Plants that feed assembly lines from wheel-less racks need a driverless carrier that runs in under a rack, lifts it on a flat deck, carries it to the next station and sets it down. The routes are dead ends, so it must travel equally well in both directions. It follows the 50 mm magnetic tape already laid on indoor concrete floors, among people on foot.

The buyer runs and repairs its own fleet. Its fitters have ordinary tools and a hoist, and a stopped vehicle blocks a line. A vehicle with a dead battery must be movable by hand. It is a middle-priced product: cost matters, but less than standstill. About 150 are wanted a year.

The maker builds transport equipment. It has sheet-metal, machining, welding, coating, plastics and electrical shops, and buys castings, mouldings, forgings and drive parts from regional suppliers.

| Need | Target or limit |
|---|---|
| Payload | 500 kg, centre up to 100 mm off the middle |
| Rack | underside 610 mm high, legs 750 mm apart |
| Lifting | rack 30 mm off the floor within 15 s; stays up without power |
| Speed, laden | at least 0.6 m/s |
| Ramps | 2 degrees |
| Turning | 900 mm radius, and on the spot |
| Floor dips | 5 mm without losing drive |
| Stop from full speed, laden, on a ramp | within 500 mm |
| Length | at most 1450 mm |
| Own mass | at most 300 kg |
| Supply and running time | 48 V, 8 h a charge |
| Battery change | one person, no lift over 15 kg |
| Pushing by hand, laden | at most 250 N |
| Exchange of a wheel drive | within 60 min |
| Safety | ISO 3691-4 |

**Design reasoning**

## What the rack asks for

The deck must start below 610 mm and end at least 30 mm above that, so I take a deck 550 mm high with 100 mm of stroke. The lift carries rack and deck: (500 + 41) kg × 9.81 = 5.3 kN.

With about 257 kg of its own, the laden vehicle weighs 757 kg. On a 2 degree ramp that pulls back with 757 × 9.81 × 0.0349 = 259 N. Stopping at 1.5 m/s² takes 757 × 1.5 = 1136 N. A load 100 mm off the middle adds a moment of 490 N m, which wheels, screws and deck frame must all bear.

## Steering at both ends

Two fixed drive wheels at mid-length, steered by their speed difference, would be simplest. But each wheel with its motor reaches 196 mm across, so the pair takes 392 of the 594 mm inside, just where the battery wants to lie and come out sideways.

Instead, two steered drive wheels stand on one diagonal, at 355 mm along and 195 mm across, and two casters on the other. Each end follows the tape with its own sensor, so neither direction is the worse one. An 800 mm radius needs atan(355/605) = 30 degrees at one wheel and 20 the other way at the other. Turning on the spot needs 61. The range is 100 degrees each way.

## Keeping the tyres on the floor

On a rigid chassis with four wheels, a 5 mm dip can leave a drive wheel hanging. So each drive unit hangs on a swing arm, a 12 mm plate hinged along the vehicle's middle. Straight ahead, driving and braking forces run parallel to that hinge and neither lift nor jam the arm.

Two coil springs of 12.4 N/mm press the wheel down, and polyurethane cushions of 150 N/mm inside them take up the payload. The springs stand 268 mm from the hinge and the wheel 195, which gives 2 × 162.4 × (268/195)² = 614 N/mm at the wheel. The arm swings 3 degrees down and 2 up, or 10 and 7 mm at the wheel.

A drive wheel carries 790 N empty and 2140 N laden, a caster 1590 N laden. The off-centre load, shared by stiffness, raises these to 2.8 and 2.2 kN in the worst direction. The wheel reducer's bearings are good for 4 kN and the bought casters for 3.4 kN.

## A drive that swings in its bay

The end wall stands 185 mm from the steering axis. A gearbox between motor and wheel would use that up, so the planetary reducer sits inside the wheel and the unit swings within 174 mm. The battery bulkhead is notched for it.

Traction: 1.27 N m × 35 × 0.94 = 42 N m, or 560 N a wheel. The ramp and about 190 N of rolling drag need 225 N each. A laden stop needs 568 N without help from drag, or with it (1136 + 259 − 190) / 2 = 603 N down the ramp, just over the rating but well under the 100 N m peak. At 3000 rpm the 150 mm wheel runs at 0.67 m/s.

Steering: 0.32 N m × 200 × 0.85 = 54 N m. Turning the 50 mm tyre at standstill takes about 0.7 × 2.8 kN × 50/4 mm = 25 N m. The 90-tooth gear is also the turntable. It hangs on a crossed roller ring and carries the wheel bracket, 15 mm plate. The wheel's middle lies on the steering axis, 36.5 mm from the bracket's middle, so at the lead notch the bracket sees 2.8 kN × 36.5 mm / 4500 mm³ = 23 MPa. A tyre dragged sideways with 0.6 × 2.8 kN, 154 mm lower, adds 57 MPa, against 235 at yield.

## Raising the rack level

A scissor with 600 mm arms folded to 120 mm would need 5.3 kN / tan 11.5° = 26 kN to start. Four screw jacks push straight up. One 400 W motor drives them through a 5:1 worm reducer, a line shaft and two bevel boxes, so they can't get out of step. They give 9 kN at 10 mm/s. With the load off-centre one jack takes up to 2.3 kN of its 10. The 4 mm lead on a 20 mm screw is self-locking, and the motor has a brake.

Four 25 mm rods in 112 mm ball bushings keep side loads off the screws. Collars on the rods stop the way down, caps the way up.

The deck frame is 40 × 40 × 3 tube. If the rack bears only over the frame's two end members and sits 100 mm off the middle in the worst direction, one beam takes 2.2 kN at 169 mm from the jack. Where it is drilled for the jack's screw that is about 145 MPa, against 235 at yield.

## A battery one person can change

One 48 V pack would weigh 46 kg. Four 12 V, 38 Ah lead-acid blocks weigh 11.5 kg each. They ride in a drawer that rolls out 380 mm through a side hatch: the near blocks lift off and the far ones slide after them. The vehicle charges on board, so the drawer is for replacement only. A blind-mating plug parts as it opens, with its live half touch-proof.

About 700 N on the hatch of the open drawer begins to tip the vehicle. Without legs, a fitter who sat there would lean it over until the hatch's edge, 106 mm up, met the floor or his foot. So two legs of 6 mm plate are welded to the hatch, and reach down outside the sill to 25 mm, as low as the side panels. They take what goes beyond the 700 N, which is 480 N for a fitter of 120 kg. If one leg bore it all and the floor dragged at it with half as much, it would see 240 N × 81.5 mm / 167 mm³ = 117 MPa, against 235 at yield.

## Stopping, and being freed

Each end has a laser scanner and a contact bumper. The fast field reaches 500 mm past the bumper. A stop from 0.67 m/s takes 0.67²/3 = 0.15 m plus 0.10 m of delay. A safety relay allows each speed only at fitting steering angles. It bars sideways travel, which nothing watches.

A small buffer battery can open the traction brakes, so that the vehicle rolls with the main battery flat. If a key alone did this, a laden one would run off on a ramp, with 259 N of pull against 190 N of drag. So the key only arms the release, and the brakes open while the pusher holds the left button of either tower. That button is sprung, and at other times it resets the vehicle.

## Pieces without dies

At 150 a year no press tool pays. The chassis is mostly laser-cut and bent S235, welded: 3 mm sides, 4 mm bulkheads and 6 mm wheel pads. The 2 mm end skins are rolled. The shelf under the lift is 6 mm plate, bolted on, with windows through which the wheel units' servo drives come out. Shafts and gears are C45, turned, milled or hobbed. Guards with awkward shapes are printed. The deck frame's eight pads are faced and drilled after welding, so that rods and screws stand square.

Motors, reducers, jacks, bearings, casters, bellows and the electrics except the controller board are bought.

## Wiring, assembly and repair

The traction motor's leads rise through the steering axis into a heat-set coil in a printed cage, which takes up steering and spring travel. Power runs along one long side and most signals along the other. The deck needs no cable.

The welded chassis gets its drawer guides, switches, sensors and casters first, then drive units from below, servo drives, shelf, lift, deck, end towers and drawer. Each tower's hood slides off with its buttons, lamps and other panel units, which have plugs, and leaves the other electrics standing. Once unplugged, a drive unit comes out downward after two pivot screws and two post screws.

## Against the brief

- **Payload:** to be tested. Wheels, jacks and deck frame hold by calculation, also 100 mm off-centre; the shelf under the jacks, the swing arms and the wheel brackets at the reducer's bore must still be worked out and load tested, and the deck frame's drilled and welded spots worked out for fatigue.
- **Rack:** met. The grips top out at 553 mm, under the rack's 610. The width is 604 mm over the trim band and 608 over the hatch's legs, but a caster turned outward stands about 30 mm past the side, so the worst is about 660 mm between the 750 mm legs.
- **Lifting:** met. The deck ends 40 mm above the rack's resting height, less about 4 mm of spring sag, after 10 s, against 30 mm and 15 s, and the screws hold.
- **Speed and ramp:** met, 0.67 m/s against 0.6, and 225 N of 560 N a wheel.
- **Turning:** met, 800 mm against 900, and on the spot.
- **Dips:** met, the drive wheels follow 10 mm. In a 5 mm dip a wheel still presses with 790 − 5 × 47 = 555 N, which at 0.6 grips with 333 N against the 225 needed.
- **Stop:** to be tested. I expect 250 mm, and 420 mm downhill if a wheel lags and the brakes must act.
- **Length:** met, 1295 of 1450 mm.
- **Mass:** to be weighed. I started from 230 kg; the pieces add up to about 257.
- **Supply:** met, 48 V.
- **Running time:** to be tested. Lead-acid should keep a fifth of its charge, so 0.8 × 38 Ah × 48 V / 8 h allows 182 W on average with new blocks, of which the controls take about 72. Laden travel takes 190 N × 0.67 m/s = 127 W at the wheels, or 199 W with the controls and before any loss in gears and motors, so 8 h of it without a break is out of reach. The test must show whether the usual empty runs and stops save enough. If not, the drawer needs larger blocks or the vehicle charging breaks, and the buyer must say which.
- **Battery change:** met, 11.5 kg against 15.
- **Pushing:** to be tested, about 190 N expected on the level. Up the ramp it takes 190 + 259 = 449 N, over the 250. Whether the limit holds there must be asked of the buyer; if so, the vehicle needs a towing eye and a winch.
- **Drive exchange:** to be tested, above all the reach to the plugs.
- **ISO 3691-4:** to be tested, first of all the open drawer and the brakes' release.
- **Price:** not costed.

Two weak spots remain. A fitter who sits on the hatch of the open drawer still tips the vehicle, until the hatch's legs have sunk 25 mm and stand on the floor. That stays open: if the trial finds the lurch unsafe, the legs need feet that fold down to the floor. And the motor passes the end wall with only 11 mm to spare, so there is hardly room for a longer one.

Besides the tests above, two trials hold up the vehicle's release:

1. Load the hatch, drawer open, with a heavy fitter's weight.
2. Let go of the brakes' button on the ramp, laden.

design.py (build123d, millimetres) builds the pieces and their assembly, and ends with product, the parts list, where each made piece names the folder of its shop programs. Its other words: bodies: what moves as one, the first standing still; joins: how the copies of a body hold; joints: a tree, each at 0 in the pose drawn; stops: copies that meet at the end of a range; couples: gears, screws, belts and cables; rolls: how it runs on the floor; springs: their two ends; cables: drawn only; order: each copy with the way it comes from, and how far; show: about six seconds of the product at work; along: threaded on before the wire is fixed; slings: cloth or cord fast to two bodies; bends: pressed aside as the other moves; carries: the load of its use; yearly: how many are made in a year; spec: the ratings, loads, sizes and flows of such a product; drives: what moves each axis; tools: tool points with their payload. Part 1 of 6:

FILE: design.py
"""Two-way piggyback AGV: 500 kg on a lifting deck, two steered drive wheels on one diagonal, two casters on the other."""

from functools import cache
from math import acos, asin, atan2, cos, degrees, hypot, pi, radians, sin, tan

from build123d import *


# The screen end is -X. Pieces of an end are drawn for the rear (+X) and turned half round for the front.

# ---- Body
LENGTH, WIDTH, HEIGHT = 1295, 600, 550
HALF = WIDTH / 2
SKIRT, WAIST = 25, 349
SKIN, PLATE, WEB, SLAB = 2, 3, 4, 6  # the body's thicknesses of steel
INNER = HALF - PLATE
WELD_GAP = 0.2
BUMPER_RAIL_T, BUMPER_EDGE_T, BUMPER_H, BUMPER_Z, BUMPER_HALF = 12, 28, 30, 42, 295
BUMPER_SCREW_YS = (-250, -85, 85, 250)
NOSE, NOSE_R, CORNER_R = LENGTH / 2 - BUMPER_RAIL_T - BUMPER_EDGE_T, 900, 40
LAND = 3  # a flat between the two rolled radii
NOSE_CENTRE, CORNER_Y = NOSE - NOSE_R, HALF - CORNER_R
NOSE_ANGLE = asin(CORNER_Y / hypot(NOSE_R - CORNER_R, LAND)) - atan2(LAND, NOSE_R - CORNER_R)
CORNER_X = NOSE_CENTRE + (NOSE_R - CORNER_R) * cos(NOSE_ANGLE) - LAND * sin(NOSE_ANGLE)
TOWER_X = 504
NOTCH_X, NOTCH_L, NOTCH_TOP, NOTCH_R = 404, 146, 102, 14
SEAM_L, SEAM_W, SEAM_Z, SEAM_DEPTH = 50, 0.5, 190, 0.3  # the hairline over each notch
SEAMS = [[(x + s * SEAM_L / 2, SEAM_Z) for s in (-1, 1)] for x in (-NOTCH_X, NOTCH_X)]
HATCH_L, HATCH_H, HATCH_Z, HATCH_GAP = 358, 220, 215, 1.5
LEG_X, LEG_W, LEG_TOP, LEG_GAP = 155, 40, 166, 1  # the hatch's legs stand in front of the tray's sides, and catch the open drawer if its load tips the vehicle
LATCH_XS, LATCH_Z, LATCH_HOLE, LATCH_SINK = (-73, 73), 89, 6.2, 10
BAND_H, BAND_T, BAND_GLUE = 23, 2, 0.1
RECESS_X, RECESS_Z0, RECESS_Z1, RECESS_ANGLE, RECESS_R = 543, 66, 145, 58, 8
SCANNER_W, SCANNER_BASE_H, SCANNER_H, SCANNER_SCREW_Y, SPARE_HOLE_Y = 50, 35, 70, 18, 35
SCANNER_X, SCANNER_LEAD_Z = RECESS_X + SCANNER_W / 2, 80
CORNER_SENSOR_Y, CORNER_SENSOR_Z, CORNER_SENSOR_D = 260, 115, 18
BUMPER_LEAD_Y, LEAD_HOLE, WALL_HOLE_Y, WALL_HOLE_Z = -112, 8, 62, 92
PANEL_D = 22  # panel holes to IEC 60947-5-1
BUTTON_Y, BUTTON_Z, LOW_BUTTON_Z = 232, 500, 297
REAR_STOP, REAR_SOUNDER, REAR_SOCKET = (0, 495), (0, 425), (130, 480)
RELEASE_X, RELEASE_Z, PANEL_KEY_W, PANEL_KEY_TOP = 250, 250, 3.2, 13  # the key switch sits in the far side, where its holder is out of the vehicle's track
ISOLATOR_Z, ISOLATOR_NECK, ISOLATOR_SCREWS, ISOLATOR_STUDS = 280, 24, [(0, -31), (0, 31)], [(0, -15), (0, 15)]
LAMP_W, LAMP_H, LAMP_Z, LAMP_ANGLE, LENS_T = 10, 100, 405, 55, 4
SCREEN_W, SCREEN_H, SCREEN_Z, SCREEN_FACE_W, SCREEN_FACE_H, SCREEN_DROP = 134, 116, 452, 126, 68, 4
SCREEN_FRAME_W, SCREEN_FRAME_H, SURROUND_T, AERIAL_Z = 164, 136, 3, 50
SCREEN_SCREWS = [(y, z) for y in (-74.5, 74.5) for z in (-28, 28)]
SCREEN_X = NOSE_CENTRE + ((NOSE_R - SKIN) ** 2 - (SCREEN_FRAME_W / 2) ** 2) ** 0.5 - WEB
CAP_X, CAP_W, CAP_L, CAP_GAP = 543, 57, 438, 0.4
CAP_SCREWS = [(x, y) for x in (-21, 21) for y in (-207, 207)]
GRIP_L, GRIP_W, GRIP_POCKET_L, GRIP_POCKET_W, GRIP_DEPTH, GRIP_SCREW_Y = 122, 40, 90, 26, 20, 54
HANDLE_L, HANDLE_H, HANDLE_Z, HANDLE_BODY_L, HANDLE_BODY_H = 118, 74, 241, 98, 56
HANDLE_SCREWS = [(x, z) for x in (-52.5, 52.5) for z in (-31, 31)]
BAIL_L, BAIL_W, BAIL_T, BAIL_PIVOT, BAIL_DROP, BAIL_SUNK = 92, 7, 6, 20.5, 46, 1.5

# ---- Frame
BAY_X, BAY_FLANGE, BAY_Z, BAY_WALL_Y, BAY_WALL_H = 183, 40, 108, 265, 60
SWEEP_Y, SWEEP_L, SWEEP_TOP = 190, 140, 135  # the bulkhead's notch for the swinging motor
WALL_X, WALL_Z0 = RECESS_X - PLATE, 40
TUBE, TUBE_WALL, BEAM_WALL, SILL_Z = 40, 2, 3, 51
TOP_RAIL_W, TOP_RAIL_T = 25, 8
PAD_Z, PAD_EDGE_Y, PAD_NOTCH_W, PAD_NOTCH_Y, RIB_H, RIB_Y = 190, 24, 190, -27, 45, -45
SHELF_Z, SHELF_PLAY = WAIST - SLAB, 2.5
SHELF_SCREW_Y = 282
SHELF_SCREWS = [(x, s * SHELF_SCREW_Y) for x in (-460, -256, 0, 256, 460) for s in (-1, 1)]
BULKHEAD_SCREWS = [(BAY_X - 22, y) for y in (-150, 150)]
HARNESS_Y, HARNESS_Z, GROMMET_D = 270, 305, 38
TROUGH_L, TROUGH_W, TROUGH_T, TROUGH_Z, TROUGH_LIP = 356, 45, 1.5, 297, 14
RISER_X, RISER_W, RISER_L, PAD_SLOT_Y, PAD_SLOT_L = 522, 22, 340, -105, 104
TOWER_SCREWS = [(x, y) for x in (524, 561) for y in (-186, 186)]
TOWER_PLATE_Z, TOWER_WINDOW_L, TOWER_WINDOW_H, HOOD_PLAY = 447, 450, 150, 1
MOUNT_X = TOWER_X + PLATE + SKIN  # the face that a tower's electrics stand on
TOWER_PLATE_SCREWS = [(y, z) for y in (-236, 0, 236) for z in (-82, 82)]
TAPE_Z, TAPE_H, TAPE_L, TAPE_X, TAPE_SCREW_Y, LOW_SCREW_Z = 23, 17, 180, 521, 45, 53
READER_Y, READER_L, READER_SCREW = -225, 120, 40

# ---- Drive unit, about its steering axis with +Y inboard
# With the vehicle raised, a unit is unplugged and comes out downward, springs and all, after two pivot screws and two post screws.
DRIVE_X, DRIVE_Y, STEER_RANGE = 355, 195, 100  # so that the motor swings clear of the battery drawer
WHEEL_D, WHEEL_W, TYRE_BAND_T, HUB_D, HUB_BORE, HUB_WEB, HUB_PILOT, HUB_PCD = 150, 50, 3, 126, 114, 8, 30, 46
AXLE_Z, HUB_SHOULDER, TYRE_GRIP, TYRE_CROWN = WHEEL_D / 2, 2, 0.22, 0.5
BRACKET_Y, BRACKET_T, BRACKET_W, BRACKET_R = 29, 15, 144, 56
LEAD_WAY_W, LEAD_WAY_Z, LEAD_GUIDE_END, LEAD_GUIDE_TOP, LEAD_GUIDE_WALL, LEAD_GUIDE_PLAY = 24, 154, 64, 200, 2, 0.3
# The traction motor's leads take the steering in a heat-set double coil, 680 long: twelve corners a turn, of which the first four (radius, rise) lead out from the axis
COIL_Y, COIL_Z, COIL_R, COIL_PITCH, COIL_CORNERS, COIL_ENTRY = 8, 202, 31, 18, 41, [(21, 17), (29, 17), (31, 13), (31, 6)]
CAGE_R, CAGE_WALL, CAGE_FOOT_R, CAGE_FOOT, CAGE_TOP, CAGE_SCREWS = 40, 2.5, 48, 3, 326, [(-32, 58), (32, 58)]  # unwound by full lock, the coil reaches a radius of 38
CAGE_GATE_AT, CAGE_GATE_W = 40, 30
COIL_TOP = COIL_Z + sum(rise for _, rise in COIL_ENTRY) + (COIL_CORNERS - len(COIL_ENTRY)) * COIL_PITCH / 12
BRACKET_SCREW_XS, BRACKET_THREAD, BRACKET_DOWEL_XS, DOWEL_D, DOWEL_DEPTH = (-62, -32, 32, 62), 17, (-47, 47), 6, 10
REDUCER_SPIGOT, REDUCER_SPIGOT_L, REDUCER_PCD, WHEEL_RATIO = 80, 16, 93, 35
MODULE, GEAR_TEETH, PINION_TEETH, BACKLASH, STEER_RATIO = 2, 90, 18, 0.1, 40
GEAR_Z, GEAR_T, GEAR_BOSS_D, GEAR_BOSS_H, GEAR_PILOT_H, GEAR_BORE = 172, 16, 77, 5, 4, 40
PINION_Y, PINION_T, PINION_L = MODULE * (GEAR_TEETH + PINION_TEETH) / 2, 18, 32
PINION_Z = GEAR_Z - (PINION_T - GEAR_T) / 2
GUARD_GAP, GUARD_WALL, GUARD_FLOOR, GUARD_LAP, GUARD_SCREWS = 3, 3, 2, 5, [(x, PINION_Y + 30) for x in (-15, 15)]
RING_BORE, RING_SPLIT, RING_D, RING_T, RING_INNER_PCD, RING_OUTER_PCD = 55, 85, 120, 15, 65, 105  # CRBF5515AT: the inner ring is tapped M5, the outer one counterbored
RING_COUNTERBORE, RING_HEAD_ROOM = 9.5, 5.4
RING_Z, RING_SEAT = GEAR_Z + GEAR_T + GEAR_BOSS_H, 2
DRIVE_PLATE_Z, DRIVE_PLATE_T, DRIVE_PLATE_BORE = RING_Z + RING_T - RING_SEAT, 12, 90
DRIVE_PLATE_TOP = DRIVE_PLATE_Z + DRIVE_PLATE_T
STOP_R, STOP_ANGLE, PIN_D, PIN_L, PIN_PROUD = 76, 111, 8, 22, 11  # grooved pins grip by ridges that stand 0.3 over their size; they are drawn plain
# The drive plate is a swing arm. Its hinge runs along the vehicle's middle, so that driving and braking neither lift nor jam it.
PIVOT_D, PIVOT_BAR, PIVOT_L, PIVOT_FLATS, PIVOT_FLAT_X, PIVOT_SCREW_X, PIVOT_FLOAT = 20, 25, 290, 14, 92, 132, 0.1
PIVOT_Z, DROOP, BUMP = PAD_Z - SLAB - PIVOT_FLATS / 2, 3, 2  # degrees: 10 down and 7 up at the wheel
BLOCK_X, BLOCK_T, BLOCK_W, BLOCK_SCREW_Y, BLOCK_THREAD = 80, 15, 44, 14, 16
BUSH_D, BUSH_FLANGE_D, BUSH_FLANGE_T = 23, 30, 1.5  # flanged wrapped bush to ISO 3547, 20 x 23 x 16.5
PIVOT_SHOULDER = BLOCK_X - BLOCK_T / 2 - BUSH_FLANGE_T - PIVOT_FLOAT
BLOCK_SCREWS = [(sx * BLOCK_X, DRIVE_Y + sy * BLOCK_SCREW_Y) for sx in (-1, 1) for sy in (-1, 1)]
FIXTURE_D, FIXTURE_HOLES = 8.5, [(s * x, y) for s in (-1, 1) for x, y in ((40, -80), (58, 85))]  # hold the drive plate on the mill
POST_X, POST_Y, POST_D, POST_HOLE, POST_HEAD_D, POST_HEAD_T, POST_THREAD = 78, -73, 10, 15, 31, 10, 16
POSTS, POST_NECK_D, POST_NECK_L, POST_WASHER_D, POST_WASHER_T = [(-POST_X, POST_Y), (POST_X, POST_Y)], 11, 12, 22, 2
# The coils (12.4 N/mm, 236 N each as fitted) press an empty vehicle's wheel down with 790 N and follow the floor; the cushions in them (150 N/mm) take up the load.
SPRING_D, SPRING_WIRE, SPRING_COILS, SPRING_L, SPRING_FREE, SPRING_SEAT_D, SPRING_SEAT = 40, 4, 4.5, 50, 69, 41, 2
SPRING_Z, CUSHION_D, CUSHION_BORE, CUSHION_L = DRIVE_PLATE_TOP - SPRING_SEAT, 25, 10.5, SPRING_L - POST_HEAD_T
BRIDGE_Z, BRIDGE_Y = SPRING_Z + SPRING_L, 239
BUMP_Z = round(PIVOT_Z + (DRIVE_PLATE_TOP - PIVOT_Z) / cos(radians(BUMP)) + (BRIDGE_Y + WEB) * tan(radians(BUMP)), 1)
DROOP_Z = round(PIVOT_Z + (DRIVE_PLATE_Z - PIVOT_Z) / cos(radians(DROOP)) - (DRIVE_Y - POST_Y + POST_WASHER_D / 2) * tan(radians(DROOP)), 1)
MOTOR_W, MOTOR_PILOT, MOTOR_PCD, MOTOR_FLANGE = 60, 50, 70, 8  # 60 mm servo flange
STATOR_L, BRAKE_L, ENCODER_L = 78, 30, 18
SMALL_W, SMALL_PILOT, SMALL_PCD, SMALL_L, STEER_BOX_L = 40, 30, 46, 55, 72  # 40 mm servo flange
SHAFT_D, KEY_W, KEY_L, KEY_FLOOR, KEYWAY_TOP, BOSS_D = 14, 5, 20, 4, 9.3, 28  # keys to DIN 6885
RUN, SLIP, PRESS = 0.06, 0.02, 0.04  # what comes off a shaft that runs or slips, and goes on one that is pressed

# ---- Casters, sprung: the arm swings on the lower bolt against a pad, from 600 N on at 450 N/mm, and the upper bolt stops it both ways
CASTER_Y, CASTER_H, CASTER_D, CASTER_TRAIL, CASTER_PLATE_T = -245, 130, 75, 42, 8
CASTER_SCREWS = [(x, y) for x in (-40, 40) for y in (-30, 30)]  # 80 x 60 caster plate
CASTER_BOLT_X, CASTER_PIVOT_Z, CASTER_STOP_Z, CASTER_SWING = 2, 46, 75, 8  # 6 at the wheel
PEDESTAL_L, PEDESTAL_W, PEDESTAL_T = 136, 96, 5

# ---- Deck and bellows
DECK_L, DECK_W, DECK_T, DECK_HOLE = 958, 598, 5, 22  # 25 from each tower, so that a finger isn't caught
DECK_Z, JACK_X, JACK_Y, DECK_SCREW_X = HEIGHT - DECK_T, 256, 150, 15  # the vehicle is hoisted by M10 eye bolts, set through the deck's holes into the jacks
DECK_EDGE_SCREWS = [(x, y) for x in (-412, 0, 412) for y in (-289, 289)] + [(x, y) for x in (-469, 469) for y in (-252, 0, 252)]
FOLDS, FOLD_DEPTH, FOLD_WALL, CUFF_T = 20, 16, 3, 0.8
BELLOWS_Z, BELLOWS_H = WAIST + SKIN, DECK_Z - PLATE - WAIST - SKIN
BELLOWS_SCREWS = [(x, y) for x in (-330, -90, 90, 330) for y in (-261, 261)] + [(x, y) for x in (-452, 452) for y in (-120, 120)]

# ---- Lift
STROKE, JACK_LEAD, JACK_RATIO, LIFT_RATIO = 100, 4, 4, 5
SHAFT_H, WORM_OFFSET, LIFT_WORM_OFFSET, LIFT_MOTOR_Y = 40, 32, 30, 55
SHAFT_Z, BEVEL_X = WAIST + SHAFT_H, JACK_X - WORM_OFFSET
BEVEL_W, STUB_END, COUPLING_AT, JACK_SLOT = 66, 63, 70, 26  # a jack slides in along its slot, onto its coupling
COUPLING_D, COUPLING_HUB_L, COUPLING_GAP, SPIDER_T, JAW_ANGLE = 40, 25, 16, 12, 36  # jaw coupling size 19: 0.2 and 1 degree out of line
LINE_HALF = BEVEL_X - 2 * COUPLING_AT + STUB_END
LINE_KEY_XS = (-LINE_HALF + 13, 0, LINE_HALF - 13)
JACK_FOOT, JACK_SCREWS = 12, [(x, y) for x in (-61, 31) for y in (-31.5, 31.5)]
BEVEL_SCREWS = [(x, y) for x in (-25, 25) for y in (-25, 25)]
LIFT_FOOT, LIFT_SCREWS = 8, [(x, y) for x in (-37, 37) for y in (-28, 28)]
ROD_X, ROD_Y, ROD_D, ROD_THREAD, ROD_CAP_T = 425, 216, 25, 21, 8  # the caps pass 15 from the coils' cages, 12 with the wheel in a dip
COLLAR_D, COLLAR_BORE = 36, ROD_D + 0.05  # the rod is bought ground, so the clearance is in the collar
GUIDE_L, GUIDE_W, GUIDE_FLANGE, GUIDE_PCD, GUIDE_HEAD_ROOM = 112, 50, 8, 51, 5.1  # LMK25LUU ball bushing: its counterbores are in the flange's end face, which lies on the shelf
BEAM_Z, DECK_PAD_L, DECK_PAD_W, DECK_PAD_T, CROSS_BEAM_L = DECK_Z - TUBE, 50, 34, 8, 2 * ROD_Y + 60
DECK_PAD_Z = BEAM_Z - DECK_PAD_T
ROD_L, COLLAR_L = DECK_PAD_Z - WAIST + STROKE, DECK_PAD_Z - WAIST - GUIDE_L
SHELF_WINDOW_X0, SHELF_WINDOW_X1, SHELF_WINDOW_W = 308, 441, 344  # with the deck off, servo drives and steering motors come out through it
FLAG_X, FLAG_W, FLAG_TAB, FLAG_Z, FLAG_SCREW_ZS = -70, 20, 20, 385, (DECK_Z - 28, DECK_Z - 12)
FLAG_Y, SWITCH_X, SWITCH_SCREW_Y = -JACK_Y - TUBE / 2 - SKIN / 2, -110, 14
SWITCH_FOOT_SCREWS = [(-20, y) for y in (-12, 12)]

# ---- Battery drawer
BATTERY_W, BATTERY_L, BATTERY_H, TERMINAL_X, TERMINAL_Y, TERMINAL_D, TERMINAL_H = 165, 197, 164, 55, 75, 16, 6
PACK_Y, PACK_PLAY, TRAY_STOP_H = -35, 6, 30  # the blocks stand between foam pads, and may be 2 over their size each
FOAM_L, FOAM_H, FOAM_T, FOAM_AT = 120, 24, 8, 85
# The tray rolls on two rollers at the sill, and on two of its own that run in the rails and hold its tail down; with the drawer out, the pairs are 138 apart.
# It then bears 700 N on the hatch, which would begin to tip the vehicle: 1.9 kN on each sill roller and 1.3 kN on each tail roller, 105 MPa in the tail bar and in the tray's sides.
RAIL_X, RAIL_W, RAIL_Z = 153, 25, SILL_Z + TUBE / 2
ROLLER_D, ROLLER_W, ROLLER_NECK, ROLLER_STUD_L, ROLLER_HOLE, ROLLER_PLAY = 30, 10, 5, 14, 8.2, 4
ROLLER_Y = ROLLER_D / 2 + ROLLER_PLAY - INNER
TRAY_Z, TRAY_HALF, TRAY_BACK, TRAY_TAB_HALF, TRAY_SIDE_H, TRAY_CHEEK_H, TRAY_PLAY = BAY_Z + 2, 173, 220, 60, 55, 180, 1
SILL_ROLLER_Z, TAIL_ROLLER_Z = TRAY_Z - ROLLER_D / 2, RAIL_Z + PLATE + ROLLER_D / 2
RUNNER_Z, RUNNER_H, RUNNER_T, RUNNER_L, RUNNER_LEAD_IN, RUNNER_HEAD_DROP = 123, 18, BAY_X - TRAY_HALF - TRAY_PLAY, 230, 60, 0.5
RUNNER_SCREW_YS, HATCH_STOP_L, HATCH_STOP_SCREW_YS = (-80, 0, 80), 36, (-4, 10)
HATCH_STOP_Y = HATCH_STOP_L / 2 - INNER
BATTERY_Z, STRAP_SCREW_Z, STRAP_W, STRAP_T, STRAP_YS = TRAY_Z + SKIN, 148, 30, 1.5, (PACK_Y - 95, PACK_Y + 95)
PLUG_Z, PLUG_SCREW_X, PLUG_L, PLUG_GAP, MAIN_FUSE_Y = 142, 38, 22, 2, -265
DRAWER_TRAVEL, TAIL_HALF, TAIL_W, TAIL_T, TAIL_Y, TAIL_X = 380, 165, 36, 10, 240, RAIL_X - RAIL_W - 4
TAIL_BLOCK, TAIL_THREAD, TAIL_SCREW_X, TAIL_SCREW_YS, TAIL_WELD_D, TAIL_WELD_XS = 30, 16, TAIL_X - 10, (-10, 10), 10, (-145, -80, 80, 145)
TAIL_SCREWS = [(s * TAIL_SCREW_X, TAIL_Y + y) for s in (-1, 1) for y in TAIL_SCREW_YS]
LATCH_D, LATCH_L, LATCH_LAND, LATCH_GAP, LATCH_FLATS, LATCH_KEY, LATCH_KEY_DEPTH = 6 - RUN, 15, 0.3, 0.7, 4, 3, 2.5  # the wave washer presses in the gap
LATCH_HEAD, LATCH_NECK = LATCH_SINK - 2 * LATCH_LAND, PLATE + LATCH_GAP
CAM_R, CAM_L, CAM_LEAN, CAM_PLAY = 8, 26, 8, 0.5  # shut, a cam leans past centre
CAM_DRAW, CAM_RAMP, MARK_D, MARK_R, MARK_DEPTH = 3.3, 19, 1, 3.2, 0.5  # a 10 degree ramp draws the drawer home; the dot on the head points the way of the cam
LATCH_TURN = round(CAM_LEAN + 90 + degrees(asin((LATCH_Z - CAM_R - SILL_Z - TUBE / 2) / CAM_L)), 1)

# ---- Electrics, placed in a tower by (y, z) on its plate
SERVO_DRIVE_XS, SERVO_DRIVE_Y, SERVO_DRIVE_SCREW, LIFT_DRIVE_AT = (345, 434), -100, 65, (105, -165)
LEAD_CLIP, CABLE_CLIP, HARNESS_CLIP = (8, 7.5), (18, 11), (34, INNER - HARNESS_Y)  # bore, and its height over the foot
STRIP_AT, STRIP_L, STRIP_H = (-45, 390), 220, 34
BOARD_AT, BOARD_L, BOARD_W, BOARD_T, STANDOFF = (0, 468), 140, 90, 1.6, 10
BOARD_PLUG_H = 7
BOARD_SCREWS = [(x, y) for x in (-65, 65) for y in (-40, 40)]
BOARD_PLUGS = {"supply": (-52, -36), "inputs": (-18, -36), "outputs": (22, -36), "CAN": (49, -36), "screen": (52, 0), "radio": (52, 16)}
RELAY_AT, RELAY_W, MONITOR_W, RADIO_AT, BUFFER_AT, BUFFER_W = (-110, 465), 64, 36, (108, 450), (160, 450), 34
MONITOR_AT = (RELAY_AT[0] - (RELAY_W + MONITOR_W) / 2, RELAY_AT[1])
BUS_AT, FUSE_AT, CONTACTOR_ATS, CONVERTER_AT = (126, 392), (126, 445), [(30, 470), (-22, 470)], (-116, 470)
RESISTOR_AT, CHARGE_RELAY_AT = (110, 505), (205, 470)

# ---- Screws: pitch, clearance hole and countersink by size
PITCH = {3: 0.5, 4: 0.7, 5: 0.8, 6: 1, 8: 1.25, 10: 1.5}
CLEAR = {3: 3.4, 4: 4.5, 5: 5.5, 6: 6.6, 8: 9, 10: 11}
SINK = {3: 6.8, 4: 9, 5: 11.2, 6: 13.5, 8: 18, 10: 22.4}
CLINCH_HOLE, RIVET_NUT_D, RIVET_NUT_HEAD, RIVET_NUT_FOLD, RIVET_NUT_THREAD = {4: 5.4, 5: 6.4}, 7, 9, 1.5, 6
WELD_NUT_HOLE, WELD_NUT_PILOT, WELD_NUT_PILOT_H = 10.5, 10.4, 0.9  # DIN 929 M8: the hole takes the nut's pilot
WASHER_T, HEAVY_WASHER_T = 1.6, 3  # M6
THIN_CLEAR = 4.8  # leaves a land under an M4 countersink in 3 mm plate

UP = (Align.CENTER, Align.CENTER, Align.MIN)
DOWN = (Align.CENTER, Align.CENTER, Align.MAX)
CUT = Mode.SUBTRACT
TO_X, TO_MINUS_Y = Plane.YZ.location, Plane.XZ.location  # a piece's z along +X or -Y, its y upward
TO_MINUS_X, TO_Y, FLIP = Rot(0, 0, 180) * TO_X, Rot(0, 0, 180) * TO_MINUS_Y, Rot(180, 0, 0)


# ======== Shared features


def ring(pcd, count, start=0):
    """Points on a bolt circle."""
    return [(pcd / 2 * cos(radians(start + 360 * k / count)), pcd / 2 * sin(radians(start + 360 * k / count))) for k in range(count)]


def spots(points, z=0, frame=Location()):
    """Places at the points (x, y) of a frame, z above its plane."""
    return [frame * Pos(x, y, z) for x, y in points]


def on_nose(y, z, inset=0):
    """A place on the rounded end, its z pointing out."""
    return Pos(NOSE_CENTRE, 0, z) * Rot(0, 0, degrees(asin(y / NOSE_R))) * Pos(NOSE_R - inset, 0, 0) * TO_X


def on_corner(side, z, inset=0):
    """A lamp's place on the corner radius, its z pointing out."""
    return Pos(CORNER_X, side * CORNER_Y, z) * Rot(0, 0, side * LAMP_ANGLE) * Pos(CORNER_R - inset, 0, 0) * TO_X


def drill(places, d, depth, sink=0):
    """Holes down from each place, with a 90 degree countersink if one is given."""
    with Locations(*places):
        Cylinder(d / 2, depth, align=DOWN, mode=CUT)
        if sink:
            Cone(d / 2, sink / 2, (sink - d) / 2, align=DOWN, mode=CUT)


def tap(places, d, depth):
    """Blind tapped holes, drilled three pitches deeper than the thread."""
    drill(places, d, depth)
    drill(places, d - PITCH[d], depth + 3 * PITCH[d])


def block(x0, x1, y0, y1, z0, z1, mode=Mode.ADD):
    with Locations((x0, y0, z0)):
        Box(x1 - x0, y1 - y0, z1 - z0, align=Align.MIN, mode=mode)


def round_bar(d, z0, z1, mode=Mode.ADD, at=Location()):
    with Locations(at * Pos(0, 0, z0)):
        Cylinder(d / 2, z1 - z0, align=UP, mode=mode)


def turned(*points):
    """The half section (radius, z) of a round piece."""
    with BuildSketch(Plane.XZ) as section:
        Polygon(*points, align=None)
    return section.sketch


def plan(inset, x0, x1=None):
    """The plan of an end, inset from the skin; its near side starts at x0 and its far side at x1."""
    corner, nose = CORNER_R - inset, NOSE_R - inset
    with BuildSketch() as outline:
        with BuildLine():
            ends = []
            for side, start in ((-1, x0), (1, x0 if x1 is None else x1)):
                foot = (CORNER_X, side * (HALF - inset))
                shoulder = (CORNER_X + corner * cos(NOSE_ANGLE), side * (CORNER_Y + corner * sin(NOSE_ANGLE)))
                cheek = (NOSE_CENTRE + nose * cos(NOSE_ANGLE), side * nose * sin(NOSE_ANGLE))
                Line((start, foot[1]), foot)
                RadiusArc(foot, shoulder, side * corner)
                Line(shoulder, cheek)
                ends.append(((start, foot[1]), cheek))
            ThreePointArc(ends[0][1], (NOSE - inset, 0), ends[1][1])
            Line(ends[0][0], ends[1][0])
        make_face()
    return outline.sketch


def channel(plane, outer, height, t, r):
    """The section of a bent U that stands on its web: outside width and height, thickness, inside radius."""
    with BuildSketch(plane) as section:
        with Locations((0, height)):
            RectangleRounded(outer, 2 * height, r + t)
            RectangleRounded(outer - 2 * t, 2 * (height - t), r, mode=CUT)
            Rectangle(2 * outer, 2 * height, align=(Align.CENTER, Align.MIN), mode=CUT)
    return section.sketch


def bent(plane, points, t, r):
    """The section of a strip whose middle runs through the points, bent to the inside radius r."""
    with BuildSketch(plane) as section:
        with BuildLine():
            ways = [(Vector(b) - Vector(a)).normalized() for a, b in zip(points, points[1:])]
            across = [Vector(-w.Y, w.X) for w in ways]
            mitres = [across[0], *((a + b) / (1 + a.dot(b)) for a, b in zip(across, across[1:])), across[-1]]
            faces = [[Vector(p) + m * side * t / 2 for p, m in zip(points, mitres)] for side in (1, -1)]
            Polyline(*faces[0], *faces[1][::-1], close=True)
        make_face()
        for k, (a, b) in enumerate(zip(ways, ways[1:]), 1):
            left = a.cross(b).Z > 0
            for face, radius in zip(faces, (r, r + t) if left else (r + t, r)):
                fillet(section.vertices().sort_by_distance(face[k])[0], radius)
    return section.sketch


def square_tube(plane, wall):
    with BuildSketch(plane) as section:
        RectangleRounded(TUBE, TUBE, 1.5 * wall)
        RectangleRounded(TUBE - 2 * wall, TUBE - 2 * wall, 0.5 * wall, mode=CUT)
    return section.sketch


def teeth(count):
    """A spur gear's outline, 20 degree involute, with a tooth on +X."""
    pitch = MODULE * count / 2
    base, tip, root = pitch * cos(radians(20)), pitch + MODULE, pitch - 1.25 * MODULE
    involute = lambda r: tan(acos(base / r)) - acos(base / r)
    half = lambda r: (pi * MODULE / 2 - BACKLASH) / (2 * pitch) + involute(pitch) - involute(max(r, base))
    low = max(base, pitch - MODULE)
    flank = [(root, half(low) + 0.22 * MODULE / root), *((r, half(r)) for r in (low, (low + tip) / 2 - 0.15 * MODULE, tip))]
    point = lambda r, a: (r * cos(a), r * sin(a))
    with BuildLine() as tooth:
        for side in (-1, 1):
            Line(*(point(r, side * a) for r, a in flank[:2]))
            ThreePointArc(*(point(r, side * a) for r, a in flank[1:]))
        RadiusArc(point(tip, -half(tip)), point(tip, half(tip)), -tip)
        RadiusArc(point(root, flank[0][1]), point(root, 2 * pi / count - flank[0][1]), -root)
    return Face(Wire([edge.rotate(Axis.Z, 360 * k / count) for k in range(count) for edge in tooth.edges()]))


def keyed_bore(z0, z1, at=Location()):
    """A 14 H7 bore with its keyway toward +X."""
    round_bar(SHAFT_D, z0, z1, CUT, at)
    with Locations(at):
        block(0, KEYWAY_TOP, -KEY_W / 2, KEY_W / 2, z0, z1, CUT)


def key_on(z0, z1, at=Location()):
    """The key that comes in a bought shaft, toward +X."""
    with Locations(at):
        block(0, KEY_FLOOR + KEY_W, -KEY_W / 2, KEY_W / 2, z0, z1)


# ======== Chassis weldment

DRIVE_SPOT = Pos(DRIVE_X, DRIVE_Y) * Rot(0, 0, 180)
CASTER_SPOT = Pos(NOTCH_X, CASTER_Y)
ENDS = [Rot(0, 0, 180), Location()]  # front, rear
WALL_FACE = Pos(WALL_X, 0, 0) * TO_MINUS_X
ISOLATOR = on_nose(0, ISOLATOR_Z)
SERVO_DRIVE_EARS = [(-SERVO_DRIVE_SCREW, 0), (SERVO_DRIVE_SCREW, 0)]
SERVO_DRIVE_SPOTS = [Pos(x, SERVO_DRIVE_Y) * Rot(0, 0, 90) for x in SERVO_DRIVE_XS]
PIVOT_SCREWS = [(DRIVE_X + s * PIVOT_SCREW_X, 0) for s in (-1, 1)]


def side_panel():
    with BuildPart() as side:
        with BuildSketch(Plane.XZ) as outline:
            with Locations((0, (SKIRT + WAIST) / 2)):
                Rectangle(2 * TOWER_X, WAIST - SKIRT)
            with Locations((-NOTCH_X, 0), (NOTCH_X, 0)):
                RectangleRounded(NOTCH_L, 2 * NOTCH_TOP, NOTCH_R, mode=CUT)
            fillet([v for v in outline.vertices().group_by(Axis.Y)[0] if abs(v.X) < TOWER_X - 1], 10)
        extrude(amount=PLATE)
        with BuildSketch(Plane.XZ.offset(PLATE)):
            with Locations((-NOTCH_X, SEAM_Z), (NOTCH_X, SEAM_Z)):
                Rectangle(SEAM_L, SEAM_W)
        extrude(amount=-SEAM_DEPTH, mode=CUT)
    return side.part


@cache
def make_plain_side():
    with BuildPart() as side:
        add(side_panel())
        with BuildSketch(Plane.XZ):  # the key switch's hole, with the notch that keeps it from turning
            with Locations((RELEASE_X, RELEASE_Z)):
                Circle((PANEL_D + 0.3) / 2)
                Rectangle(PANEL_KEY_W, PANEL_KEY_TOP, align=(Align.CENTER, Align.MIN))
        extrude(amount=PLATE, mode=CUT)
    return side.part


@cache
def make_hatch_side():
    with BuildPart() as side:
        add(side_panel())
        with BuildSketch(Plane.XZ):
            with Locations((0, HATCH_Z)):
                RectangleRounded(HATCH_L, HATCH_H, 2)
        extrude(amount=PLATE, mode=CUT)
        drill(spots([(x, LATCH_Z) for x in LATCH_XS], PLATE, TO_MINUS_Y), LATCH_HOLE, PLATE, LATCH_SINK)
    return side.part


def shell(z0, z1):
    """The rolled skin of an end between two heights."""
    with BuildPart() as skin:
        with BuildSketch(Plane.XY.offset(z0)):
            add(plan(0, TOWER_X))
            add(plan(SKIN, TOWER_X - 1), mode=CUT)
        extrude(amount=z1 - z0)
    return skin.part


def mouth(angle):
    """The plan of an opening across the nose, whose sides run out from the corners' centres at this angle."""
    x, y = CORNER_X + 2 * CORNER_R * cos(angle), CORNER_Y + 2 * CORNER_R * sin(angle)
    with BuildSketch() as opening:
        Polygon((CORNER_X, -CORNER_Y), (x, -y), (LENGTH, -y), (LENGTH, y), (x, y), (CORNER_X, CORNER_Y), align=None)
    return opening.sketch


def lower_shell():
    with BuildPart() as end:
        add(shell(SKIRT, WAIST))
        with BuildSketch(Plane.XY.offset(RECESS_Z0)):
            add(mouth(radians(RECESS_ANGLE)))
        extrude(amount=RECESS_Z1 - RECESS_Z0, mode=CUT)
        across = end.edges().filter_by(GeomType.LINE).filter_by_position(Axis.Z, RECESS_Z0 - 1, RECESS_Z1 + 1)
        fillet([e for e in across if abs(e.length - SKIN) < 0.01 and abs(e.center().Y) > CORNER_Y + CORNER_R / 2], RECESS_R)
        extrude(mouth(NOSE_ANGLE + WELD_GAP / CORNER_R), amount=RECESS_Z0 + 1, mode=CUT)
    return end.part


@cache
def make_end_shell():
    with BuildPart() as end:
        add(lower_shell())
        drill([on_nose(0, LOW_BUTTON_Z)], PANEL_D + 0.3, 2 * SKIN)
    return end.part


@cache
def make_isolator_shell():
    """The end shell of the rear."""
    with BuildPart() as end:
        add(lower_shell())
        drill([ISOLATOR], ISOLATOR_NECK + 1, 2 * SKIN)
        drill(spots(ISOLATOR_SCREWS, 0, ISOLATOR), CLEAR[5], 2 * SKIN)
    return end.part


@cache
def make_end_sill():  # the skin under the recess is rolled apart and welded in behind the bumper
    with BuildPart() as sill:
        add(shell(SKIRT, RECESS_Z0))
        extrude(mouth(NOSE_ANGLE), amount=RECESS_Z0, mode=Mode.INTERSECT)
        drill([on_nose(y, BUMPER_Z) for y in BUMPER_SCREW_YS], CLINCH_HOLE[5], 2 * SKIN)
        drill([on_nose(BUMPER_LEAD_Y, BUMPER_Z)], LEAD_HOLE, 2 * SKIN)  # the bumper's lead
    return sill.part


@cache
def make_end_wall():
    """Back of the scanner recess; sketched as seen from the nose."""
    face = Pos(PLATE, 0, 0) * TO_X
    half = CORNER_Y + ((CORNER_R - SKIN) ** 2 - (RECESS_X - CORNER_X) ** 2) ** 0.5 - WELD_GAP
    with BuildPart() as wall:
        with BuildSketch(Plane.YZ):
            with Locations((0, WALL_Z0)):
                Rectangle(2 * half, WAIST - PLATE - WALL_Z0, align=(Align.CENTER, Align.MIN))
            with Locations((0, 272)):
                RectangleRounded(450, 104, 15, mode=CUT)  # way into the nose
            with Locations((0, SCANNER_LEAD_Z)):
                Circle(LEAD_HOLE / 2, mode=CUT)  # the scanner's lead
            with Locations((-CORNER_SENSOR_Y, CORNER_SENSOR_Z), (CORNER_SENSOR_Y, CORNER_SENSOR_Z)):
                Circle(CORNER_SENSOR_D / 2 + 0.2, mode=CUT)
            with Locations((WALL_HOLE_Y, WALL_HOLE_Z)):
                Circle(4, mode=CUT)
        extrude(amount=PLATE)
        drill(spots([(y, LOW_SCREW_Z) for y in (-TAPE_SCREW_Y, TAPE_SCREW_Y, READER_Y - READER_SCREW, READER_Y + READER_SCREW)], 0, face), 3, PLATE)
    return wall.part


@cache
def make_recess_plate():
    """Floor and roof of the scanner recess."""
    with BuildPart() as plate:
        with BuildSketch():
            add(plan(SKIN + WELD_GAP, TOWER_X))
            Rectangle(2 * RECESS_X, 2 * WIDTH, mode=CUT)
            with Locations([(SCANNER_X, s * y) for s in (-1, 1) for y in (SCANNER_SCREW_Y, SPARE_HOLE_Y)]):
                Circle(CLEAR[3] / 2, mode=CUT)
        extrude(amount=PLATE)
    return plate.part


@cache
def make_end_top():
    with BuildPart() as top:
        with BuildSketch():
            add(plan(SKIN + WELD_GAP, DECK_L / 2 + SHELF_PLAY))
            Rectangle(2 * LENGTH, 2 * INNER, mode=Mode.INTERSECT)
            with Locations((RISER_X, 0)):
                SlotOverall(RISER_L, RISER_W, rotation=90, mode=CUT)
        extrude(amount=PLATE)
        drill(spots(TOWER_SCREWS, PLATE), CLINCH_HOLE[5], PLATE)
    return top.part


def bulkhead(hand):
    """Side wall of the battery bay; its flange carries the shelf. The hatch lies at -Y if hand is 1, else at +Y."""
    x, z, free = BAY_X + WEB / 2, SHELF_Z - WEB / 2, INNER - TOP_RAIL_W - 1
    with BuildPart() as wall:
        extrude(bent(Plane.XZ, [(x, BAY_Z), (x, z), (BAY_X + WEB - BAY_FLANGE, z)], WEB, WEB), amount=INNER, both=True)
        block(0, WALL_X, free, HALF, SHELF_Z - 3 * WEB, WAIST, CUT)
        block(0, WALL_X, -HALF, -free, SHELF_Z - 3 * WEB, WAIST, CUT)
        with BuildSketch(Plane.YZ.offset(BAY_X)):
            with Locations((-HARNESS_Y, HARNESS_Z), (HARNESS_Y, HARNESS_Z)):
                Circle(GROMMET_D / 2)
            with Locations((-105, 262), (105, 262)):
                RectangleRounded(170, 84, 20)
            with Locations([(y, 160) for y in (-180, 0)]):
                RectangleRounded(140, 36, 15)
            with Locations((SWEEP_Y, BAY_Z)):
                RectangleRounded(SWEEP_L, 2 * (SWEEP_TOP - BAY_Z), 10)
        extrude(amount=WEB, mode=CUT)
        drill(spots(BULKHEAD_SCREWS, SHELF_Z), 6, WEB)
        guides = [*RUNNER_SCREW_YS, *(hand * (HATCH_STOP_Y + y) for y in HATCH_STOP_SCREW_YS)]
        drill(spots([(y, RUNNER_Z) for y in guides], BAY_X + WEB, TO_X), 5, WEB)
    return wall.part


@cache
def make_bulkhead():
    return bulkhead(1)


@cache
def make_front_bulkhead():
    return bulkhead(-1)


@cache
def make_wheel_pad():
    """Carries a caster, two servo drives and, under its two ears, the pivot shaft of a drive unit."""
    with BuildPart() as pad:
        with BuildSketch():
            with Locations((BAY_X + WEB, -INNER)):
                Rectangle(WALL_X - BAY_X - WEB, INNER + PAD_EDGE_Y, align=Align.MIN)
            add(plan(SKIN + WELD_GAP, 0), mode=Mode.INTERSECT)
            with Locations((DRIVE_X, PAD_EDGE_Y)):
                RectangleRounded(PAD_NOTCH_W, 2 * (PAD_EDGE_Y - PAD_NOTCH_Y), 4, mode=CUT)
            with Locations((252, -170)):
                RectangleRounded(84, 200, 15, mode=CUT)
            with Locations((RISER_X, PAD_SLOT_Y)):
                SlotOverall(PAD_SLOT_L, RISER_W, rotation=90, mode=CUT)
            with Locations(*spots(CASTER_SCREWS, 0, CASTER_SPOT)):
                Circle(11, mode=CUT)  # for the socket that holds a caster's nut
        extrude(amount=-SLAB)
        drill(spots(PIVOT_SCREWS), WELD_NUT_HOLE, SLAB)
        drill([p for spot in SERVO_DRIVE_SPOTS for p in spots(SERVO_DRIVE_EARS, 0, spot)], 4, SLAB)
    return pad.part


@cache
def make_pad_rib():
    with BuildPart() as rib:
        with BuildSketch(Plane.XZ):
            Polygon((BAY_X + WEB, 0), (BAY_X + WEB, -RIB_H), (WALL_X - 60, -RIB_H), (WALL_X, -22), (WALL_X, 0), align=None)
        extrude(amount=WEB)
    return rib.part


@cache
def make_spring_bridge():
    """Spans the wheel bay over the springs; the edge of its flange is the bump stop."""
    y, z = BRIDGE_Y + WEB / 2, BRIDGE_Z + WEB / 2
    with BuildPart() as bridge:
        extrude(bent(Plane.YZ.offset(BAY_X + WEB), [(y, BUMP_Z), (y, z), (INNER, z)], WEB, WEB), amount=WALL_X - BAY_X - WEB)
        chamfer(bridge.edges().filter_by(Axis.Z).group_by(Axis.Y)[-1].sort_by(Axis.X)[-1], 6)
        drill(spots(POSTS, BRIDGE_Z + WEB, DRIVE_SPOT), POST_D + WELD_GAP, WEB)
    return bridge.part


@cache
def make_post():
    """Its spigot is plug welded in the bridge. The head centres the coil and backs the cushion, which is pushed onto the neck; the washer under the shank is the droop stop."""
    shank, neck, head, end = POST_D / 2, POST_NECK_D / 2, POST_HEAD_D / 2, DROOP_Z - BRIDGE_Z
    with BuildPart() as post:
        revolve(turned((0, end), (shank - 0.5, end), (shank, end + 0.5), (shank, -POST_HEAD_T - POST_NECK_L - 2), (neck, -POST_HEAD_T - POST_NECK_L), (neck, -POST_HEAD_T),
                       (head - 1, -POST_HEAD_T), (head, 1 - POST_HEAD_T), (head, 0), (shank, 0), (shank, WEB - 1.5), (shank - 0.5, WEB - 1), (0, WEB - 1)), Axis.Z)
        tap([Pos(0, 0, end) * FLIP], 6, POST_THREAD)
    return post.part


@cache
def make_cable_trough():
    """Carries the harness across the battery bay, above the drawer."""
    back, lip, floor = INNER - TROUGH_T / 2, INNER - TROUGH_W + TROUGH_T / 2, TROUGH_Z + TROUGH_T / 2
    with BuildPart() as trough:
        extrude(bent(Plane.YZ, [(lip, TROUGH_Z + TROUGH_LIP), (lip, floor), (back, floor), (back, SHELF_Z - TOP_RAIL_T)], TROUGH_T, TROUGH_T), amount=TROUGH_L / 2, both=True)
    return trough.part


@cache
def make_caster_pedestal():
    with BuildPart() as pedestal:
        extrude(channel(Plane.XZ, PEDESTAL_L, PAD_Z - SLAB - CASTER_H, PEDESTAL_T, PEDESTAL_T), amount=PEDESTAL_W / 2, both=True)
        drill(spots(CASTER_SCREWS, PEDESTAL_T), CLEAR[8], PEDESTAL_T)
    return pedestal.part


@cache
def make_top_rail():
    with BuildPart() as rail:
        Box(2 * TOWER_X, TOP_RAIL_W, TOP_RAIL_T, align=DOWN)
        drill([Pos(x, y - INNER + TOP_RAIL_W / 2) for x, y in SHELF_SCREWS if y > 0], 6, TOP_RAIL_T)
    return rail.part


@cache
def make_sill_tube():
    with BuildPart() as tube:
        extrude(square_tube(Plane.YZ, TUBE_WALL), amount=RAIL_X, both=True)
    return tube.part


@cache
def make_bay_wall():
    with BuildPart() as wall:
        with BuildSketch(Plane.XZ):
            with Locations((0, BAY_Z)):
                Rectangle(2 * BAY_X, BAY_WALL_H, align=(Align.CENTER, Align.MIN))
        extrude(amount=-PLATE)
        drill(spots([(-PLUG_SCREW_X, PLUG_Z), (PLUG_SCREW_X, PLUG_Z)], 0, TO_MINUS_Y), CLINCH_HOLE[4], PLATE)
    return wall.part


@cache
def make_drawer_rail():
    """A channel that opens toward the middle, drawn on its web; a tail roller runs in it. It has the sill roller's hole at both ends, so that one piece serves both sides."""
    with BuildPart() as rail:
        extrude(channel(Plane.YZ, BAY_Z - RAIL_Z, RAIL_W, PLATE, PLATE), amount=INNER, both=True)
        drill(spots([(s * ROLLER_Y, SILL_ROLLER_Z - (RAIL_Z + BAY_Z) / 2) for s in (-1, 1)], PLATE), ROLLER_HOLE, PLATE)
    return rail.part


@cache
def make_drawer_stop():
    """Ties the rails together; the tail brackets meet it."""
    with BuildPart() as stop:
        with BuildSketch(Plane.XZ):
            Rectangle(2 * (RAIL_X - RAIL_W), BAY_Z - RAIL_Z, align=(Align.CENTER, Align.MIN))
        extrude(amount=SLAB)
    return stop.part


# ======== Towers and trim; a tower's shell, top and foot make a hood, which slides off outward and leaves the electrics standing


def tower_shell():
    with BuildPart() as tower:
        add(shell(WAIST, HEIGHT - PLATE))
        drill([on_nose(s * BUTTON_Y, BUTTON_Z) for s in (-1, 1)], PANEL_D + 0.3, 2 * SKIN)
        with BuildSketch(*[Plane(on_corner(s, LAMP_Z)) for s in (-1, 1)]):
            SlotOverall(LAMP_H, LAMP_W, rotation=90)
        extrude(amount=-2 * SKIN, mode=CUT)
    return tower.part


@cache
def make_front_shell():
    with BuildPart() as tower:
        add(tower_shell())
        with BuildSketch(Plane(on_nose(0, SCREEN_Z))):
            RectangleRounded(SCREEN_W, SCREEN_H, 1)
        extrude(amount=-10, mode=CUT)
    return tower.part


@cache
def make_rear_shell():
    with BuildPart() as tower:
        add(tower_shell())
        drill([on_nose(*at) for at in (REAR_STOP, REAR_SOUNDER, REAR_SOCKET)], PANEL_D + 0.3, 2 * SKIN)
    return tower.part


@cache
def make_tower_top():
    with BuildPart() as top:
        with BuildSketch():
            add(plan(0, TOWER_X))
            with Locations((CAP_X, 0)):
                RectangleRounded(CAP_W + 2 * CAP_GAP, CAP_L + 2 * CAP_GAP, 3, mode=CUT)
        extrude(amount=PLATE)
    return top.part


@cache
def make_tower_foot():
    with BuildPart() as foot:
        with BuildSketch():
            add(plan(SKIN + WELD_GAP, TOWER_X + PLATE + 5))  # clear of the back's weld
            with Locations((TOWER_X, 0)):
                RectangleRounded(2 * (RISER_X - TOWER_X) + RISER_W + 12, RISER_L + 12, 8, mode=CUT)
            with Locations(TOWER_SCREWS):
                Circle(CLEAR[5] / 2, mode=CUT)
        extrude(amount=PLATE)
    return foot.part


@cache
def make_tower_back():
    with BuildPart() as back:
        with BuildSketch(Plane.YZ):
            with Locations((0, WAIST)):
                Rectangle(WIDTH - 2 * (SKIN + HOOD_PLAY), HEIGHT - PLATE - HOOD_PLAY - WAIST, align=(Align.CENTER, Align.MIN))
            with Locations((0, TOWER_PLATE_Z)):
                RectangleRounded(TOWER_WINDOW_L, TOWER_WINDOW_H, 6, mode=CUT)
        extrude(amount=PLATE)
        drill(spots(TOWER_PLATE_SCREWS, 0, Pos(PLATE, 0, TOWER_PLATE_Z) * TO_X), 3, PLATE)
    return back.part


@cache
def make_cap_ledge():
    with BuildPart() as ledge:
        with BuildSketch():
            RectangleRounded(CAP_W + 8, CAP_L + 14, 5)
            RectangleRounded(CAP_W - 7, CAP_L - 42, 2, mode=CUT)
        extrude(amount=WEB)
        drill(spots(CAP_SCREWS, WEB), 4, WEB)
    return ledge.part

@cache
def make_cap():
    with BuildPart() as cap:
        with BuildSketch():
            RectangleRounded(CAP_W, CAP_L, 3)
            SlotOverall(GRIP_POCKET_L + 4.5, GRIP_POCKET_W + 4.5, rotation=90, mode=CUT)
        extrude(amount=-PLATE)
        drill(spots(CAP_SCREWS), THIN_CLEAR, PLATE, SINK[4])
        drill(spots([(0, -GRIP_SCREW_Y), (0, GRIP_SCREW_Y)]), 3, PLATE)
    return cap.part


@cache
def make_screen_frame():
    """The flat seat behind the curved skin."""
    with BuildPart() as frame:
        with BuildSketch():
            RectangleRounded(SCREEN_FRAME_W, SCREEN_FRAME_H, 3)
            RectangleRounded(SCREEN_W, SCREEN_H, 1, mode=CUT)
        extrude(amount=WEB)
        drill(spots(SCREEN_SCREWS, WEB), 4, WEB)
    return frame.part


@cache
def make_screen_surround():
    with BuildPart() as surround:
        with BuildSketch():
            RectangleRounded(SCREEN_FRAME_W - 1, SCREEN_FRAME_H - 6, 4)
            with Locations((0, -SCREEN_DROP)):
                RectangleRounded(SCREEN_FACE_W + 0.6, SCREEN_FACE_H + 0.6, 1.5, mode=CUT)
            with Locations(SCREEN_SCREWS):
                Circle(CLEAR[4] / 2, mode=CUT)
        extrude(amount=-SURROUND_T)
    return surround.part


def ears(at, dx=0, dy=0):
    """The two screws of a unit on a tower plate."""
    return [(at[0] - dx, at[1] - dy), (at[0] + dx, at[1] + dy)]


STRIP_EARS, BUS_EARS, FUSE_EARS, RESISTOR_EARS, CHARGE_RELAY_EARS = (STRIP_L / 2 - 5, 0), (45, 0), (42, 0), (31, 0), (0, 21)
RELAY_EARS, RADIO_EARS, BUFFER_EARS, CONTACTOR_EARS, CONVERTER_EARS = (0, 46), (0, 45), (0, 55), (0, 42), (55, 0)
FRONT_UNIT_SCREWS = ears(STRIP_AT, *STRIP_EARS) + ears(RELAY_AT, *RELAY_EARS) + ears(MONITOR_AT, *RELAY_EARS) + ears(RADIO_AT, *RADIO_EARS) + ears(BUFFER_AT, *BUFFER_EARS)
REAR_UNIT_SCREWS = (ears(STRIP_AT, *STRIP_EARS) + ears(BUS_AT, *BUS_EARS) + ears(FUSE_AT, *FUSE_EARS) + ears(CONVERTER_AT, *CONVERTER_EARS)
                    + [p for at in CONTACTOR_ATS for p in ears(at, *CONTACTOR_EARS)] + ears(RESISTOR_AT, *RESISTOR_EARS) + ears(CHARGE_RELAY_AT, *CHARGE_RELAY_EARS))


def tower_plate(screws):
    """Shuts the back of a tower and carries its electrics; sketched in (y, z), with its inner face at zero."""
    with BuildPart() as plate:
        with BuildSketch():
            with Locations((0, TOWER_PLATE_Z)):
                RectangleRounded(TOWER_WINDOW_L + 40, TOWER_WINDOW_H + 30, 5)
                with Locations(TOWER_PLATE_SCREWS):
                    Circle(CLEAR[3] / 2, mode=CUT)
        extrude(amount=-SKIN)
        drill(spots(screws), CLINCH_HOLE[4], SKIN)
    return plate.part


@cache
def make_control_plate():
    with BuildPart() as plate:
        add(tower_plate(FRONT_UNIT_SCREWS))
        drill(spots(BOARD_SCREWS, 0, Pos(*BOARD_AT)), 4.2, SKIN)  # for clinch standoffs M3
    return plate.part


@cache
def make_power_plate():
    return tower_plate(REAR_UNIT_SCREWS)


@cache
def make_controller_board():
    with BuildPart() as board:
        with BuildSketch():
            Rectangle(BOARD_L, BOARD_W)
            with Locations(BOARD_SCREWS):
                Circle(3.2 / 2, mode=CUT)
        extrude(amount=BOARD_T)
    return board.part


@cache
def make_lamp_lens():
    with BuildPart() as lens:
        with BuildSketch():
            SlotOverall(LAMP_H - 0.2, LAMP_W - 0.2, rotation=90)
        extrude(amount=LENS_T)
    return lens.part


@cache
def make_band():
    """Half of the loop: one long side and one end."""
    with BuildPart() as band:
        with BuildSketch():
            add(plan(-BAND_T - BAND_GLUE, -TOWER_X))
            add(plan(-BAND_GLUE, -TOWER_X - 1), mode=CUT)
            with Locations((TOWER_X + 0.2, 0)):
                Rectangle(LENGTH, WIDTH, align=(Align.MAX, Align.MIN), mode=CUT)
        extrude(amount=-BAND_H)
    return band.part


BUMPER_ANGLE = degrees(asin(BUMPER_HALF / (NOSE_R + BUMPER_RAIL_T)))


@cache
def make_bumper_rail():
    with BuildPart() as rail:
        with BuildSketch(Plane.XZ.rotated((0, 0, -BUMPER_ANGLE))):
            with Locations((NOSE_R + BUMPER_RAIL_T / 2, 0)):
                Rectangle(BUMPER_RAIL_T, BUMPER_H)
        revolve(axis=Axis.Z, revolution_arc=2 * BUMPER_ANGLE)
        drill([Pos(-NOSE_CENTRE, 0) * on_nose(y, 0, -BUMPER_RAIL_T) for y in BUMPER_SCREW_YS], CLEAR[5], BUMPER_RAIL_T + 1, SINK[5])
        drill([Pos(-NOSE_CENTRE, 0) * on_nose(BUMPER_LEAD_Y, 0, -BUMPER_RAIL_T)], LEAD_HOLE, BUMPER_RAIL_T + 1)
    return rail.part


@cache
def make_tape_bracket():
    """Aluminium, so that it leaves the tape's field alone; the slots centre the sensor."""
    z = TAPE_Z + TAPE_H + SKIN / 2
    with BuildPart() as bracket:
        extrude(bent(Plane.XZ, [(-SKIN / 2, LOW_SCREW_Z + 9), (-SKIN / 2, z), (TAPE_X - WALL_X - 9, z)], SKIN, SKIN), amount=80, both=True)
        with BuildSketch(Plane.YZ):
            with Locations((-TAPE_SCREW_Y, LOW_SCREW_Z), (TAPE_SCREW_Y, LOW_SCREW_Z)):
                SlotOverall(12, CLEAR[3])
        extrude(amount=-SKIN, mode=CUT)
        drill(spots([(TAPE_X - WALL_X, s * (TAPE_SCREW_Y + 22)) for s in (-1, 1)], z + SKIN / 2), CLEAR[4], SKIN)
    return bracket.part


# ======== Drive unit

MOTOR_SCREWS, SMALL_SCREWS = ring(MOTOR_PCD, 4, 45), ring(SMALL_PCD, 2, 45)
INNER_RING_HOLES, OUTER_RING_SCREWS = ring(RING_INNER_PCD, 8, 90), ring(RING_OUTER_PCD, 8, 22.5)
INNER_RING_SCREWS = INNER_RING_HOLES[1:]  # the wheel bracket lies under the eighth
REDUCER_SCREWS, HUB_SCREWS = ring(REDUCER_PCD, 6), ring(HUB_PCD, 6)
STOP_PINS = [ring(2 * STOP_R, 1, s * STOP_ANGLE - 90)[0] for s in (-1, 1)]
LIMIT_SWITCHES = [ring(2 * STOP_R, 1, s * STEER_RANGE - 90)[0] for s in (-1, 1)]
BRACKET_MIDDLE = BRACKET_Y + BRACKET_T / 2
